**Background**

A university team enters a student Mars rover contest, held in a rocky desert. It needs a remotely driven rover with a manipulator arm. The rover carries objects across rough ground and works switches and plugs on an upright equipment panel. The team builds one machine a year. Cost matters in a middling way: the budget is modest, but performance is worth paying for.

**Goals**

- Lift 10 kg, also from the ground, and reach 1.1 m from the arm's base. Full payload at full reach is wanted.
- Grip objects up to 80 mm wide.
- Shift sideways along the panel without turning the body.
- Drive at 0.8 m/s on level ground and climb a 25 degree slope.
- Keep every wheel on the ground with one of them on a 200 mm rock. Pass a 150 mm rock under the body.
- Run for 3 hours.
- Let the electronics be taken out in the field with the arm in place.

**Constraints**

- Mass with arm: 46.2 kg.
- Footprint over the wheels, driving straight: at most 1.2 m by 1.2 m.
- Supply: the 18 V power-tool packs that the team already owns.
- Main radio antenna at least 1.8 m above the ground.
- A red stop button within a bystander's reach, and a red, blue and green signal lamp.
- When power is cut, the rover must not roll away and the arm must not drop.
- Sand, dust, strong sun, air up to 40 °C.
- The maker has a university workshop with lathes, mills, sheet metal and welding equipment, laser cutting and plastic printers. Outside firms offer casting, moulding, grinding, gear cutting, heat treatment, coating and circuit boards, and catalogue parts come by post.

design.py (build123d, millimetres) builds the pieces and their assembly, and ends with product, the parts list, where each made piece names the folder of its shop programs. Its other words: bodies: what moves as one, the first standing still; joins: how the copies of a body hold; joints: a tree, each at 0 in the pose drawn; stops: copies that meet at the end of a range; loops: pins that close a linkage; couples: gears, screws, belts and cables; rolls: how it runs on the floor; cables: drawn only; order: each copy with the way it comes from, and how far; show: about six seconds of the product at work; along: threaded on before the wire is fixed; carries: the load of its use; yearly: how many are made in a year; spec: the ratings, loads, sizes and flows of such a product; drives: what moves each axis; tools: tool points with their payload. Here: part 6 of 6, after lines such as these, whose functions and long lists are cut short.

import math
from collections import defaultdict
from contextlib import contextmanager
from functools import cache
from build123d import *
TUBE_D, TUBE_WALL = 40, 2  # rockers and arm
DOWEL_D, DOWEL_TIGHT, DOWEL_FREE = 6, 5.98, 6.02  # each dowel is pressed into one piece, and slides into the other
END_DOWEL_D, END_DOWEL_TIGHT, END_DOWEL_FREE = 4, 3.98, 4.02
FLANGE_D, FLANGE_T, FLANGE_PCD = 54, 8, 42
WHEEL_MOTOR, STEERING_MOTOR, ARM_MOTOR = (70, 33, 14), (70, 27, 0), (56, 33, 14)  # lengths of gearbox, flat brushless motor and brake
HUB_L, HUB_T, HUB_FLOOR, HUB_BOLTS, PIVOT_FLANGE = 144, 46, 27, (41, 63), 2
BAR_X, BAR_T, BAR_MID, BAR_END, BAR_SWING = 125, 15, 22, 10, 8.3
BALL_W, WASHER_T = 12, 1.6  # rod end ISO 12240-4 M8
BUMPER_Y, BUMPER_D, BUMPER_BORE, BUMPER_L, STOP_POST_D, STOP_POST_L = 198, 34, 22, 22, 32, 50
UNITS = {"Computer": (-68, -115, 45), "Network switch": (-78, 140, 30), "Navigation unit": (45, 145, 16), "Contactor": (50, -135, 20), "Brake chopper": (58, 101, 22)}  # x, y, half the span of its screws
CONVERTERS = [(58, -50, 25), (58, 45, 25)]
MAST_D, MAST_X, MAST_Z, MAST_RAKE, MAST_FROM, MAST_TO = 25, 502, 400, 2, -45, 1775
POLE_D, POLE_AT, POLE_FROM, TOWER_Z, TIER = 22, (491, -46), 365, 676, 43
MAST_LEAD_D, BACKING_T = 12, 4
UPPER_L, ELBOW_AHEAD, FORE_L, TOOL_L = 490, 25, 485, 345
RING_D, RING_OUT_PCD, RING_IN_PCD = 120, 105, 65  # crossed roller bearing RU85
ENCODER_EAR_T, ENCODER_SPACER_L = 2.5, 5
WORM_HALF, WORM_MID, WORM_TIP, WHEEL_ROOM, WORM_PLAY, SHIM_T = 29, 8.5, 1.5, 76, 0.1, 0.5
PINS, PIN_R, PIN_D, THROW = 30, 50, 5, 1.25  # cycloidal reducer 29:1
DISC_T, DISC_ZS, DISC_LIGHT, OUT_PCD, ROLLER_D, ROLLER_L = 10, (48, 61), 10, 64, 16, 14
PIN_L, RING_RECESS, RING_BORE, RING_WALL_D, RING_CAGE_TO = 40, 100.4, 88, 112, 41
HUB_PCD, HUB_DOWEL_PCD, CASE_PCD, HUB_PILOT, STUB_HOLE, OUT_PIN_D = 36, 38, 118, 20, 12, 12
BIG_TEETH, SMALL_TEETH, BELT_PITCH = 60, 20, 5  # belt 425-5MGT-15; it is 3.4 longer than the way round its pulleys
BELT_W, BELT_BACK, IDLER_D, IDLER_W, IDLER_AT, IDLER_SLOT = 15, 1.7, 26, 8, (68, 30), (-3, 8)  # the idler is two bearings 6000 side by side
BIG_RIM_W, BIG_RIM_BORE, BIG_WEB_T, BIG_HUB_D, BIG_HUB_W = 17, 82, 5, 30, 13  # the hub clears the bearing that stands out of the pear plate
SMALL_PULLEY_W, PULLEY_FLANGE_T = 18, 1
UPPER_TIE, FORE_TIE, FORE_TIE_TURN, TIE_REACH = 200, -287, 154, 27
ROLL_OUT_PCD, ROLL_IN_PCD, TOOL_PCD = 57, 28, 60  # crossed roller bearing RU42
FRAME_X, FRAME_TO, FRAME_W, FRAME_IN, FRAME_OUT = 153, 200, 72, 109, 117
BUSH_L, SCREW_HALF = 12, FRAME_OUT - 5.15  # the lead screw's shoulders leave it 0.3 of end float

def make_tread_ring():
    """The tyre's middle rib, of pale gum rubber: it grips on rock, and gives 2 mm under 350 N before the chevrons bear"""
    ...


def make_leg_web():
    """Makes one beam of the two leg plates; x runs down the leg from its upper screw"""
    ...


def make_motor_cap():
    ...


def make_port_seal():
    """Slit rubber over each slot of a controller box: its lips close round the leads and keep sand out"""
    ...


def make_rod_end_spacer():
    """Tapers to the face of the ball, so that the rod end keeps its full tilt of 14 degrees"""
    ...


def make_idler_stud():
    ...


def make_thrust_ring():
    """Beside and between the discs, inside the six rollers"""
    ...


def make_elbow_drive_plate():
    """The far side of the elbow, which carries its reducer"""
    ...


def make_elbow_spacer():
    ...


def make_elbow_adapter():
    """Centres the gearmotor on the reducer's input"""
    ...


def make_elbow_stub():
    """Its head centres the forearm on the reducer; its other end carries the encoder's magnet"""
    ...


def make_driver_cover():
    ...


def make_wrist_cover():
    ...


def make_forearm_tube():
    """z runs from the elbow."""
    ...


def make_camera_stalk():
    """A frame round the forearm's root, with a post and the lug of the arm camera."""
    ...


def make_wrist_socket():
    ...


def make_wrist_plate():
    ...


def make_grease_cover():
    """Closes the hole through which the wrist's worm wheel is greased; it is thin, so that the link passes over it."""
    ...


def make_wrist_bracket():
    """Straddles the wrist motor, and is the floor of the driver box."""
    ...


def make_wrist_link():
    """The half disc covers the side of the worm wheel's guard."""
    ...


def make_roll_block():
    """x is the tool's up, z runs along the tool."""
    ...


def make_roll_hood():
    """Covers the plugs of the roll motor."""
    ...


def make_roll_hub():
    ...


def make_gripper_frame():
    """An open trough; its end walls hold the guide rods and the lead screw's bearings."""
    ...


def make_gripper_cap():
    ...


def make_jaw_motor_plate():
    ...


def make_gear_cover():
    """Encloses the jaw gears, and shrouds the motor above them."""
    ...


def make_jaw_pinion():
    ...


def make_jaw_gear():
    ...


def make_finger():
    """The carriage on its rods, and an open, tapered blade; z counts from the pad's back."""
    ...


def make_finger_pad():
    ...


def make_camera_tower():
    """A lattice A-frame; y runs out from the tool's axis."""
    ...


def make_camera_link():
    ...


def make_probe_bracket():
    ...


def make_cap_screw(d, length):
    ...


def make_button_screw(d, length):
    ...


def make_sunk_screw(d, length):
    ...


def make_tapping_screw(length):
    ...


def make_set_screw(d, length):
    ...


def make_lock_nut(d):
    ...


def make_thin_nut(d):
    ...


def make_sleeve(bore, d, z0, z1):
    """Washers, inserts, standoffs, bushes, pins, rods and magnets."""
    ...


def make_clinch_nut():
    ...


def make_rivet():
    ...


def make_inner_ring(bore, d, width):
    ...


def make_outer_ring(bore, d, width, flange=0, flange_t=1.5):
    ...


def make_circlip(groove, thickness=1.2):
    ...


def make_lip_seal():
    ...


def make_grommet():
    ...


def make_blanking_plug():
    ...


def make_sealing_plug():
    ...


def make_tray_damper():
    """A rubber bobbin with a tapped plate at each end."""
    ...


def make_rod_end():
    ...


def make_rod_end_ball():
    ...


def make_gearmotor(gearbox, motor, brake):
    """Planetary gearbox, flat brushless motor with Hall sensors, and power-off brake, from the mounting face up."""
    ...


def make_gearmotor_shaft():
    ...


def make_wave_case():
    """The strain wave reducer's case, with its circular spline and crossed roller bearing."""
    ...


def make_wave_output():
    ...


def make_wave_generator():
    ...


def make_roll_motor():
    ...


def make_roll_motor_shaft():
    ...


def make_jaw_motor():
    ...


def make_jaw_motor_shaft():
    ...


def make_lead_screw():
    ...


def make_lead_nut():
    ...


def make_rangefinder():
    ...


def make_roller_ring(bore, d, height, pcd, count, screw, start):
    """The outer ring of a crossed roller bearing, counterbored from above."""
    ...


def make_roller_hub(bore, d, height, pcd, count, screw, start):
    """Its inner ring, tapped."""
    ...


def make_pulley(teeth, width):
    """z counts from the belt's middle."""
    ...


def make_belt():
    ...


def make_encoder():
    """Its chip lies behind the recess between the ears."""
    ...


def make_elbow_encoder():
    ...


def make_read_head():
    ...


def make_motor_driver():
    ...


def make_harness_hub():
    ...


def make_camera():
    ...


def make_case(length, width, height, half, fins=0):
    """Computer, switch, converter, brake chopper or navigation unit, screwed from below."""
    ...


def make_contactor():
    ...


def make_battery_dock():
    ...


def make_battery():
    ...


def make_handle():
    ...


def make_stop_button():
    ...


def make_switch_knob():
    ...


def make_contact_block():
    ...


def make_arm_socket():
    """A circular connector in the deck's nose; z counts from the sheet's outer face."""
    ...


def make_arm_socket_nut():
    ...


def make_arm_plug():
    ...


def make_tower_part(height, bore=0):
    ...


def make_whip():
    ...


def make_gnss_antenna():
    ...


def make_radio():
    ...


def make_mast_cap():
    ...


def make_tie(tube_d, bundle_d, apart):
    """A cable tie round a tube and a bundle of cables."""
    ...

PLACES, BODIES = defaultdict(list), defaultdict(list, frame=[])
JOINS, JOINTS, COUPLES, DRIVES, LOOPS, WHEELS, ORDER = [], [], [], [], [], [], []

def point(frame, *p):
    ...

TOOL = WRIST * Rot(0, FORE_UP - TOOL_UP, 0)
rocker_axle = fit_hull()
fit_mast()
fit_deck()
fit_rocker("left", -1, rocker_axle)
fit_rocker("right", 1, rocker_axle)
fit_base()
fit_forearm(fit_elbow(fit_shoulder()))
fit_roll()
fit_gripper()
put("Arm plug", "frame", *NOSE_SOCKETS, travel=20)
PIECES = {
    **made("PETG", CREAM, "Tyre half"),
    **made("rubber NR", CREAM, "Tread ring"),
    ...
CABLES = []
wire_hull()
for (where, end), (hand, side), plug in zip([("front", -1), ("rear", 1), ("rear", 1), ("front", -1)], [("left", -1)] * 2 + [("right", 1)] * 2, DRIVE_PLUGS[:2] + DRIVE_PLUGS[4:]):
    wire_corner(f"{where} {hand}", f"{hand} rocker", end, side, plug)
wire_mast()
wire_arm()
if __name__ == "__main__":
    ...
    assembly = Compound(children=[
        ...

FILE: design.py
        *[at * make_forearm_tube() for at in PLACES["Forearm tube"]],  # Forearm tube
        *[at * make_camera_stalk() for at in PLACES["Camera stalk"]],  # Camera stalk
        *[at * make_wrist_socket() for at in PLACES["Wrist socket"]],  # Wrist socket
        *[at * make_wrist_plate() for at in PLACES["Wrist plate"]],  # Wrist plate
        *[at * make_wrist_bracket() for at in PLACES["Wrist bracket"]],  # Wrist bracket
        *[at * make_wrist_cover() for at in PLACES["Wrist cover"]],  # Wrist cover
        *[at * make_wrist_link() for at in PLACES["Wrist link"]],  # Wrist link
        *[at * make_roll_block() for at in PLACES["Roll block"]],  # Roll block
        *[at * make_roll_hub() for at in PLACES["Roll hub"]],  # Roll hub
        *[at * make_roll_hood() for at in PLACES["Roll hood"]],  # Roll hood
        *[at * make_gripper_frame() for at in PLACES["Gripper frame"]],  # Gripper frame
        *[at * make_driver_cover() for at in PLACES["Gripper cover"]],  # Gripper cover
        *[at * make_finger() for at in PLACES["Finger"]],  # Finger
        *[at * make_finger_pad() for at in PLACES["Finger pad"]],  # Finger pad
        *[at * make_gripper_cap() for at in PLACES["Gripper cap"]],  # Gripper cap
        *[at * make_jaw_motor_plate() for at in PLACES["Jaw motor plate"]],  # Jaw motor plate
        *[at * make_jaw_pinion() for at in PLACES["Jaw pinion"]],  # Jaw pinion
        *[at * make_jaw_gear() for at in PLACES["Jaw gear"]],  # Jaw gear
        *[at * make_gear_cover() for at in PLACES["Gear cover"]],  # Gear cover
        *[at * make_camera_tower() for at in PLACES["Camera tower"]],  # Camera tower
        *[at * make_camera_link() for at in PLACES["Camera link"]],  # Camera link
        *[at * make_probe_bracket() for at in PLACES["Probe bracket"]],  # Probe bracket
        *[at * make_clinch_nut() for at in PLACES["Clinch nut M4"]],  # Clinch nut M4
        *[at * make_sleeve(BUMPER_BORE + 0.05, BUMPER_D, 0, BUMPER_L) for at in PLACES["Bumper"]],  # Bumper
        *[at * make_grommet() for at in PLACES["Grommet"]],  # Grommet
        *[at * make_rivet() for at in PLACES["Rivet"]],  # Rivet
        *[at * make_battery_dock() for at in PLACES["Battery dock"]],  # Battery dock
        *[at * make_stop_button() for at in PLACES["Stop button"]],  # Stop button
        *[at * make_contact_block() for at in PLACES["Stop contacts"]],  # Stop contacts
        *[at * make_switch_knob() for at in PLACES["Switch knob"]],  # Switch knob
        *[at * make_contact_block() for at in PLACES["Switch contacts"]],  # Switch contacts
        *[at * make_sleeve(4.3, 9, 0, 0.8) for at in PLACES["Washer M4"]],  # Washer M4
        *[at * make_lock_nut(4) for at in PLACES["Lock nut M4"]],  # Lock nut M4
        *[at * make_tower_part(2 * TIER, POLE_D + 0.2) for at in PLACES["Tower base"]],  # Tower base
        *[at * make_tower_part(TIER) for at in PLACES["Green lamp"]],  # Green lamp
        *[at * make_tower_part(TIER) for at in PLACES["Blue lamp"]],  # Blue lamp
        *[at * make_tower_part(TIER) for at in PLACES["Red lamp"]],  # Red lamp
        *[at * make_tower_part(20) for at in PLACES["Tower cap"]],  # Tower cap
        *[at * make_camera() for at in PLACES["Camera"]],  # Camera
        *[at * make_whip() for at in PLACES["Whip antenna"]],  # Whip antenna
        *[at * make_thin_nut(6) for at in PLACES["Thin nut M6"]],  # Thin nut M6
        *[at * make_radio() for at in PLACES["Radio"]],  # Radio
        *[at * make_mast_cap() for at in PLACES["Mast cap"]],  # Mast cap
        *[at * make_sleeve(MAST_D, MAST_D + 1.4, 0, 95) for at in PLACES["Tape wrap"]],  # Tape wrap
        *[at * make_tie(MAST_D, 2 * MAST_LEAD_D + 0.6, 17.5) for at in PLACES["Mast tie"]],  # Mast tie
        *[at * make_sleeve(3, 4.2, 0, 10) for at in PLACES["Standoff M3"]],  # Standoff M3
        *[at * make_tray_damper() for at in PLACES["Tray damper"]],  # Tray damper
        *[at * make_case(120, 112, 52, UNITS["Computer"][2], 12) for at in PLACES["Computer"]],  # Computer
        *[at * make_case(90, 70, 24, UNITS["Network switch"][2]) for at in PLACES["Network switch"]],  # Network switch
        *[at * make_case(46, 46, 16, UNITS["Navigation unit"][2]) for at in PLACES["Navigation unit"]],  # Navigation unit
        *[at * make_contactor() for at in PLACES["Contactor"]],  # Contactor
        *[at * make_case(70, 56, 28, CONVERTERS[0][2], 6) for at in PLACES["Converter"]],  # Converter
        *[at * make_battery() for at in PLACES["Battery"]],  # Battery
        *[at * make_handle() for at in PLACES["Handle"]],  # Handle
        *[at * make_inner_ring(25, 37, 7) for at in PLACES["Bearing F6805 inner"]],  # Bearing F6805 inner
        *[at * make_outer_ring(25, 37, 7, 3) for at in PLACES["Bearing F6805 outer"]],  # Bearing F6805 outer
        *[at * make_sleeve(0, DOWEL_D, 0, 14) for at in PLACES["Dowel 6x14"]],  # Dowel 6x14
        *[at * make_lock_nut(5) for at in PLACES["Lock nut M5"]],  # Lock nut M5
        *[at * make_lip_seal() for at in PLACES["Lip seal"]],  # Lip seal
        *[at * make_inner_ring(20, 42, 12) for at in PLACES["Bearing 6004 inner"]],  # Bearing 6004 inner
        *[at * make_outer_ring(20, 42, 12) for at in PLACES["Bearing 6004 outer"]],  # Bearing 6004 outer
        *[at * make_circlip(19) for at in PLACES["Circlip 20"]],  # Circlip 20
        *[at * make_gearmotor(*STEERING_MOTOR) for at in PLACES["Steering gearmotor"]],  # Steering gearmotor
        *[at * make_gearmotor_shaft() for at in PLACES["Steering gearmotor shaft"]],  # Steering gearmotor shaft
        *[at * make_sleeve(FLANGE_D + 0.1, 60, 0, 6) for at in PLACES["Magnet ring"]],  # Magnet ring
        *[at * make_read_head() for at in PLACES["Read head"]],  # Read head
        *[at * make_gearmotor(*WHEEL_MOTOR) for at in PLACES["Wheel gearmotor"]],  # Wheel gearmotor
        *[at * make_gearmotor_shaft() for at in PLACES["Wheel gearmotor shaft"]],  # Wheel gearmotor shaft
        *[at * make_rod_end() for at in PLACES["Rod end"]],  # Rod end

        *[at * make_rod_end_ball() for at in PLACES["Rod end ball"]],  # Rod end ball
        *[at * make_thin_nut(8) for at in PLACES["Thin nut M8"]],  # Thin nut M8
        *[at * make_rod_end_spacer() for at in PLACES["Rod end spacer"]],  # Rod end spacer
        *[at * make_sleeve(3.2, 6, 0, ENCODER_SPACER_L) for at in PLACES["Encoder spacer"]],  # Encoder spacer
        *[at * make_encoder() for at in PLACES["Encoder"]],  # Encoder
        *[at * make_inner_ring(20, 42, 12) for at in PLACES["Bearing 7004 inner"]],  # Bearing 7004 inner
        *[at * make_outer_ring(20, 42, 12) for at in PLACES["Bearing 7004 outer"]],  # Bearing 7004 outer
        *[at * make_gearmotor(*ARM_MOTOR) for at in PLACES["Base gearmotor"]],  # Base gearmotor
        *[at * make_gearmotor_shaft() for at in PLACES["Base gearmotor shaft"]],  # Base gearmotor shaft
        *[at * make_motor_driver() for at in PLACES["Motor driver"]],  # Motor driver
        *[at * make_roller_ring(87.1, RING_D, 15, RING_OUT_PCD, 8, 5, 22.5) for at in PLACES["Base bearing outer"]],  # Base bearing outer
        *[at * make_roller_hub(55, 87, 15, RING_IN_PCD, 8, 5, 22.5) for at in PLACES["Base bearing inner"]],  # Base bearing inner
        *[at * make_sleeve(0, 6, 0, 3) for at in PLACES["Magnet"]],  # Magnet
        *[at * make_inner_ring(50, 65, 7) for at in PLACES["Bearing F6810 inner"]],  # Bearing F6810 inner
        *[at * make_outer_ring(50, 65, 7, 3) for at in PLACES["Bearing F6810 outer"]],  # Bearing F6810 outer
        *[at * make_sleeve(0, OUT_PIN_D, 0, 40) for at in PLACES["Output pin"]],  # Output pin
        *[at * make_sleeve(0, DOWEL_D, 0, 20) for at in PLACES["Dowel 6x20"]],  # Dowel 6x20
        *[at * make_inner_ring(12, 28, 8) for at in PLACES["Bearing 6001 inner"]],  # Bearing 6001 inner
        *[at * make_outer_ring(12, 28, 8) for at in PLACES["Bearing 6001 outer"]],  # Bearing 6001 outer
        *[at * make_sleeve(0, PIN_D, 0, PIN_L) for at in PLACES["Ring pin"]],  # Ring pin
        *[at * make_sleeve(OUT_PIN_D + 0.03, ROLLER_D, 0, ROLLER_L) for at in PLACES["Roller"]],  # Roller
        *[at * make_inner_ring(17, 30, 13) for at in PLACES["Bearing NA4903 inner"]],  # Bearing NA4903 inner
        *[at * make_outer_ring(17, 30, 13) for at in PLACES["Bearing NA4903 outer"]],  # Bearing NA4903 outer
        *[at * make_inner_ring(12, 24, 6) for at in PLACES["Bearing 6901 inner"]],  # Bearing 6901 inner
        *[at * make_outer_ring(12, 24, 6) for at in PLACES["Bearing 6901 outer"]],  # Bearing 6901 outer
        *[at * make_pulley(BIG_TEETH, BIG_RIM_W) for at in PLACES["Big pulley"]],  # Big pulley
        *[at * make_gearmotor(*ARM_MOTOR) for at in PLACES["Shoulder gearmotor"]],  # Shoulder gearmotor
        *[at * make_gearmotor_shaft() for at in PLACES["Shoulder gearmotor shaft"]],  # Shoulder gearmotor shaft
        *[at * make_pulley(SMALL_TEETH, SMALL_PULLEY_W) for at in PLACES["Small pulley"]],  # Small pulley
        *[at * make_belt() for at in PLACES["Belt"]],  # Belt
        *[at * make_gearmotor(*ARM_MOTOR) for at in PLACES["Elbow gearmotor"]],  # Elbow gearmotor
        *[at * make_gearmotor_shaft() for at in PLACES["Elbow gearmotor shaft"]],  # Elbow gearmotor shaft
        *[at * make_elbow_encoder() for at in PLACES["Elbow encoder"]],  # Elbow encoder
        *[at * make_harness_hub() for at in PLACES["Harness hub"]],  # Harness hub
        *[at * make_tie(TUBE_D, 14, TIE_REACH) for at in PLACES["Tube tie"]],  # Tube tie
        *[at * make_gearmotor(*ARM_MOTOR) for at in PLACES["Wrist gearmotor"]],  # Wrist gearmotor
        *[at * make_gearmotor_shaft() for at in PLACES["Wrist gearmotor shaft"]],  # Wrist gearmotor shaft
        *[at * make_sleeve(3, 4, -4, 0) for at in PLACES["Insert M3"]],  # Insert M3
        *[at * make_sleeve(0, END_DOWEL_D, 0, 12) for at in PLACES["Dowel 4x12"]],  # Dowel 4x12
        *[at * make_roll_motor() for at in PLACES["Roll gearmotor"]],  # Roll gearmotor
        *[at * make_roll_motor_shaft() for at in PLACES["Roll gearmotor shaft"]],  # Roll gearmotor shaft
        *[at * make_roller_ring(41.1, 70, 12, ROLL_OUT_PCD, 6, 3, 90) for at in PLACES["Roll bearing outer"]],  # Roll bearing outer
        *[at * make_roller_hub(20, 41, 12, ROLL_IN_PCD, 6, 3, 30) for at in PLACES["Roll bearing inner"]],  # Roll bearing inner
        *[at * make_lead_screw() for at in PLACES["Lead screw"]],  # Lead screw
        *[at * make_sleeve(8.05, 10, 0, BUSH_L) for at in PLACES["Guide bush"]],  # Guide bush
        *[at * make_lead_nut() for at in PLACES["Lead nut"]],  # Lead nut
        *[at * make_sleeve(0, 8, 0, 2 * FRAME_OUT - 0.5) for at in PLACES["Guide rod"]],  # Guide rod
        *[at * make_inner_ring(6, 13, 5) for at in PLACES["Bearing 686 inner"]],  # Bearing 686 inner
        *[at * make_outer_ring(6, 13, 5) for at in PLACES["Bearing 686 outer"]],  # Bearing 686 outer
        *[at * make_jaw_motor() for at in PLACES["Jaw gearmotor"]],  # Jaw gearmotor
        *[at * make_jaw_motor_shaft() for at in PLACES["Jaw gearmotor shaft"]],  # Jaw gearmotor shaft
        *[at * make_lock_nut(3) for at in PLACES["Lock nut M3"]],  # Lock nut M3
        *[at * make_rangefinder() for at in PLACES["Rangefinder"]],  # Rangefinder
        *[at * make_cap_screw(8, 30) for at in PLACES["Cap screw M8x30"]],  # Cap screw M8x30
        *[at * make_button_screw(5, 16) for at in PLACES["Button screw M5x16"]],  # Button screw M5x16
        *[at * make_cap_screw(6, 20) for at in PLACES["Cap screw M6x20"]],  # Cap screw M6x20
        *[at * make_button_screw(4, 8) for at in PLACES["Button screw M4x8"]],  # Button screw M4x8
        *[at * make_button_screw(5, 12) for at in PLACES["Button screw M5x12"]],  # Button screw M5x12
        *[at * make_set_screw(6, 6) for at in PLACES["Set screw M6x6"]],  # Set screw M6x6
        *[at * make_cap_screw(4, 70) for at in PLACES["Cap screw M4x70"]],  # Cap screw M4x70
        *[at * make_set_screw(4, 10) for at in PLACES["Set screw M4x10"]],  # Set screw M4x10
        *[at * make_tapping_screw(16) for at in PLACES["Tapping screw 2.9x16"]],  # Tapping screw 2.9x16
        *[at * make_cap_screw(3, 16) for at in PLACES["Cap screw M3x16"]],  # Cap screw M3x16
        *[at * make_cap_screw(4, 12) for at in PLACES["Cap screw M4x12"]],  # Cap screw M4x12
        *[at * make_button_screw(4, 6) for at in PLACES["Button screw M4x6"]],  # Button screw M4x6
        *[at * make_button_screw(3, 8) for at in PLACES["Button screw M3x8"]],  # Button screw M3x8
        *[at * make_cap_screw(5, 16) for at in PLACES["Cap screw M5x16"]],  # Cap screw M5x16
        *[at * make_button_screw(5, 55) for at in PLACES["Button screw M5x55"]],  # Button screw M5x55
        *[at * make_cap_screw(4, 10) for at in PLACES["Cap screw M4x10"]],  # Cap screw M4x10
        *[at * make_cap_screw(4, 16) for at in PLACES["Cap screw M4x16"]],  # Cap screw M4x16
        *[at * make_cap_screw(3, 10) for at in PLACES["Cap screw M3x10"]],  # Cap screw M3x10
        *[at * make_cap_screw(5, 20) for at in PLACES["Cap screw M5x20"]],  # Cap screw M5x20
        *[at * make_cap_screw(3, 20) for at in PLACES["Cap screw M3x20"]],  # Cap screw M3x20
        *[at * make_button_screw(4, 10) for at in PLACES["Button screw M4x10"]],  # Button screw M4x10
        *[at * make_tapping_screw(9.5) for at in PLACES["Tapping screw 2.9x9.5"]],  # Tapping screw 2.9x9.5
        *[at * make_cap_screw(5, 25) for at in PLACES["Cap screw M5x25"]],  # Cap screw M5x25
        *[at * make_tapping_screw(13) for at in PLACES["Tapping screw 2.9x13"]],  # Tapping screw 2.9x13
        *[at * make_cap_screw(5, 10) for at in PLACES["Cap screw M5x10"]],  # Cap screw M5x10
        *[at * make_button_screw(5, 50) for at in PLACES["Button screw M5x50"]],  # Button screw M5x50
        *[at * make_cap_screw(8, 20) for at in PLACES["Cap screw M8x20"]],  # Cap screw M8x20
        *[at * make_button_screw(3, 6) for at in PLACES["Button screw M3x6"]],  # Button screw M3x6
        *[at * make_button_screw(4, 12) for at in PLACES["Button screw M4x12"]],  # Button screw M4x12
        *[at * make_cap_screw(6, 75) for at in PLACES["Cap screw M6x75"]],  # Cap screw M6x75
        *[at * make_tapping_screw(19) for at in PLACES["Tapping screw 2.9x19"]],  # Tapping screw 2.9x19
        *[at * make_cap_screw(5, 35) for at in PLACES["Cap screw M5x35"]],  # Cap screw M5x35
        *[at * make_cap_screw(4, 55) for at in PLACES["Cap screw M4x55"]],  # Cap screw M4x55
        *[at * make_cap_screw(4, 30) for at in PLACES["Cap screw M4x30"]],  # Cap screw M4x30
        *[at * make_cap_screw(5, 60) for at in PLACES["Cap screw M5x60"]],  # Cap screw M5x60
        *[at * make_button_screw(3, 10) for at in PLACES["Button screw M3x10"]],  # Button screw M3x10
        *[at * make_cap_screw(3, 8) for at in PLACES["Cap screw M3x8"]],  # Cap screw M3x8
        *[at * make_cap_screw(5, 70) for at in PLACES["Cap screw M5x70"]],  # Cap screw M5x70
        *[at * make_cap_screw(3, 30) for at in PLACES["Cap screw M3x30"]],  # Cap screw M3x30
        *[at * make_cap_screw(3, 25) for at in PLACES["Cap screw M3x25"]],  # Cap screw M3x25
        *[at * make_cap_screw(3, 12) for at in PLACES["Cap screw M3x12"]],  # Cap screw M3x12
        *[at * make_button_screw(4, 16) for at in PLACES["Button screw M4x16"]],  # Button screw M4x16
        *[at * make_set_screw(3, 6) for at in PLACES["Set screw M3x6"]],  # Set screw M3x6
        *[at * make_set_screw(3, 8) for at in PLACES["Set screw M3x8"]],  # Set screw M3x8
        *[at * make_cap_screw(10, 35) for at in PLACES["Cap screw M10x35"]],  # Cap screw M10x35
        *[at * make_inner_ring(15, 28, 7) for at in PLACES["Bearing 6902 inner"]],  # Bearing 6902 inner
        *[at * make_outer_ring(15, 28, 7) for at in PLACES["Bearing 6902 outer"]],  # Bearing 6902 outer
        *[at * make_camera() for at in PLACES["Mast camera"]],  # Mast camera
        *[at * make_gnss_antenna() for at in PLACES["GNSS antenna"]],  # GNSS antenna
        *[at * make_arm_socket() for at in PLACES["Arm socket"]],  # Arm socket
        *[at * make_arm_socket_nut() for at in PLACES["Arm socket nut"]],  # Arm socket nut
        *[at * make_case(56, 40, 20, UNITS["Brake chopper"][2], 4) for at in PLACES["Brake chopper"]],  # Brake chopper
        *[at * make_inner_ring(30, 47, 9) for at in PLACES["Bearing F6906 inner"]],  # Bearing F6906 inner
        *[at * make_outer_ring(30, 47, 9, 3, PIVOT_FLANGE) for at in PLACES["Bearing F6906 outer"]],  # Bearing F6906 outer
        *[at * make_port_seal() for at in PLACES["Port seal"]],  # Port seal
        *[at * make_cap_screw(5, 12) for at in PLACES["Cap screw M5x12"]],  # Cap screw M5x12
        *[at * make_leg_web() for at in PLACES["Leg web"]],  # Leg web
        *[at * make_motor_cap() for at in PLACES["Motor cap"]],  # Motor cap
        *[at * make_circlip(28.6, 1.5) for at in PLACES["Circlip 30"]],  # Circlip 30
        *[at * make_sleeve(30, 41.9, 0, SHIM_T) for at in PLACES["Shim"]],  # Shim
        *[at * make_blanking_plug() for at in PLACES["Blanking plug"]],  # Blanking plug
        *[at * make_thrust_ring() for at in PLACES["Thrust ring"]],  # Thrust ring
        *[at * make_idler_stud() for at in PLACES["Idler stud"]],  # Idler stud
        *[at * make_inner_ring(10, IDLER_D, IDLER_W) for at in PLACES["Bearing 6000 inner"]],  # Bearing 6000 inner
        *[at * make_outer_ring(10, IDLER_D, IDLER_W) for at in PLACES["Bearing 6000 outer"]],  # Bearing 6000 outer
        *[at * make_sleeve(6.4, 12, 0, WASHER_T) for at in PLACES["Washer M6"]],  # Washer M6
        *[at * make_cap_screw(6, 16) for at in PLACES["Cap screw M6x16"]],  # Cap screw M6x16
        *[at * make_elbow_drive_plate() for at in PLACES["Elbow drive plate"]],  # Elbow drive plate
        *[at * make_wave_case() for at in PLACES["Elbow reducer"]],  # Elbow reducer
        *[at * make_wave_output() for at in PLACES["Elbow reducer output"]],  # Elbow reducer output
        *[at * make_wave_generator() for at in PLACES["Elbow reducer input"]],  # Elbow reducer input
        *[at * make_elbow_adapter() for at in PLACES["Elbow adapter"]],  # Elbow adapter
        *[at * make_set_screw(4, 5) for at in PLACES["Set screw M4x5"]],  # Set screw M4x5
        *[at * make_sealing_plug() for at in PLACES["Sealing plug"]],  # Sealing plug
        *[at * make_elbow_stub() for at in PLACES["Elbow stub"]],  # Elbow stub
        *[at * make_elbow_spacer() for at in PLACES["Elbow spacer"]],  # Elbow spacer
        *[at * make_grease_cover() for at in PLACES["Grease cover"]],  # Grease cover
        *[at * make_sunk_screw(3, 6) for at in PLACES["Sunk screw M3x6"]],  # Sunk screw M3x6
        *[at * make_sunk_screw(4, 10) for at in PLACES["Sunk screw M4x10"]],  # Sunk screw M4x10
        *[at * make_arm_plug() for at in PLACES["Arm plug"]],  # Arm plug
        *[at * make_tread_ring() for at in PLACES["Tread ring"]],  # Tread ring
    ])

product = {
    "name": "Mars rover with five-axis arm",
    "yearly": 1,
    "pieces": PIECES,
    "bodies": dict(BODIES),
    "joins": JOINS,
    "joints": JOINTS,
    "loops": LOOPS,
    "couples": COUPLES,
    "drives": DRIVES,
    "stops": [{"joint": "bar", "at": -side * BAR_SWING, "between": ["Differential bar-1", f"Bumper-{k + 1}"]} for k, side in enumerate((-1, 1))],
    "rolls": {"along": [0, 1, 0], "wheels": WHEELS},
    # Load chart, which the computer enforces from the joint angles and the shoulder's current: 10 kg out to 0.9 m from the base's axis, 6 kg to 1.1 m, 4 kg at the full 1.29 m.
    # The differential is free, so the rover stands on a diamond, not on the rectangle of its wheels; on level ground and at any base angle these loads take 80 % of what lifts a wheel.
    "tools": [{"on": "Gripper frame-1", "at": point(TOOL, TOOL_L - 30, 0, 0), "payload_kg": 10}],
    "cables": CABLES,
    "order": ORDER,
    "show": [
        {"move": {"roll": 250}, "seconds": 1.2},
        {"move": {"base": 25, "shoulder": -35, "elbow": 15, "wrist": -50, "wrist roll": 90, "upper jaw": 20}, "seconds": 1.8},
        {"move": {"upper jaw": -18}, "seconds": 0.6},
        {"move": {"base": -60, "shoulder": 15, "elbow": -20, "wrist": 20, "wrist roll": -90}, "seconds": 1.8},
        {"move": {"front left steering": 90, "rear left steering": -90, "front right steering": -90, "rear right steering": 90}, "seconds": 1.2},
    ],
    "carries": [{"on": ["Finger-2"], "newtons": 98}],
    "spec": {"grams": 46200, "volts": 18, "run_hours": 3},
}
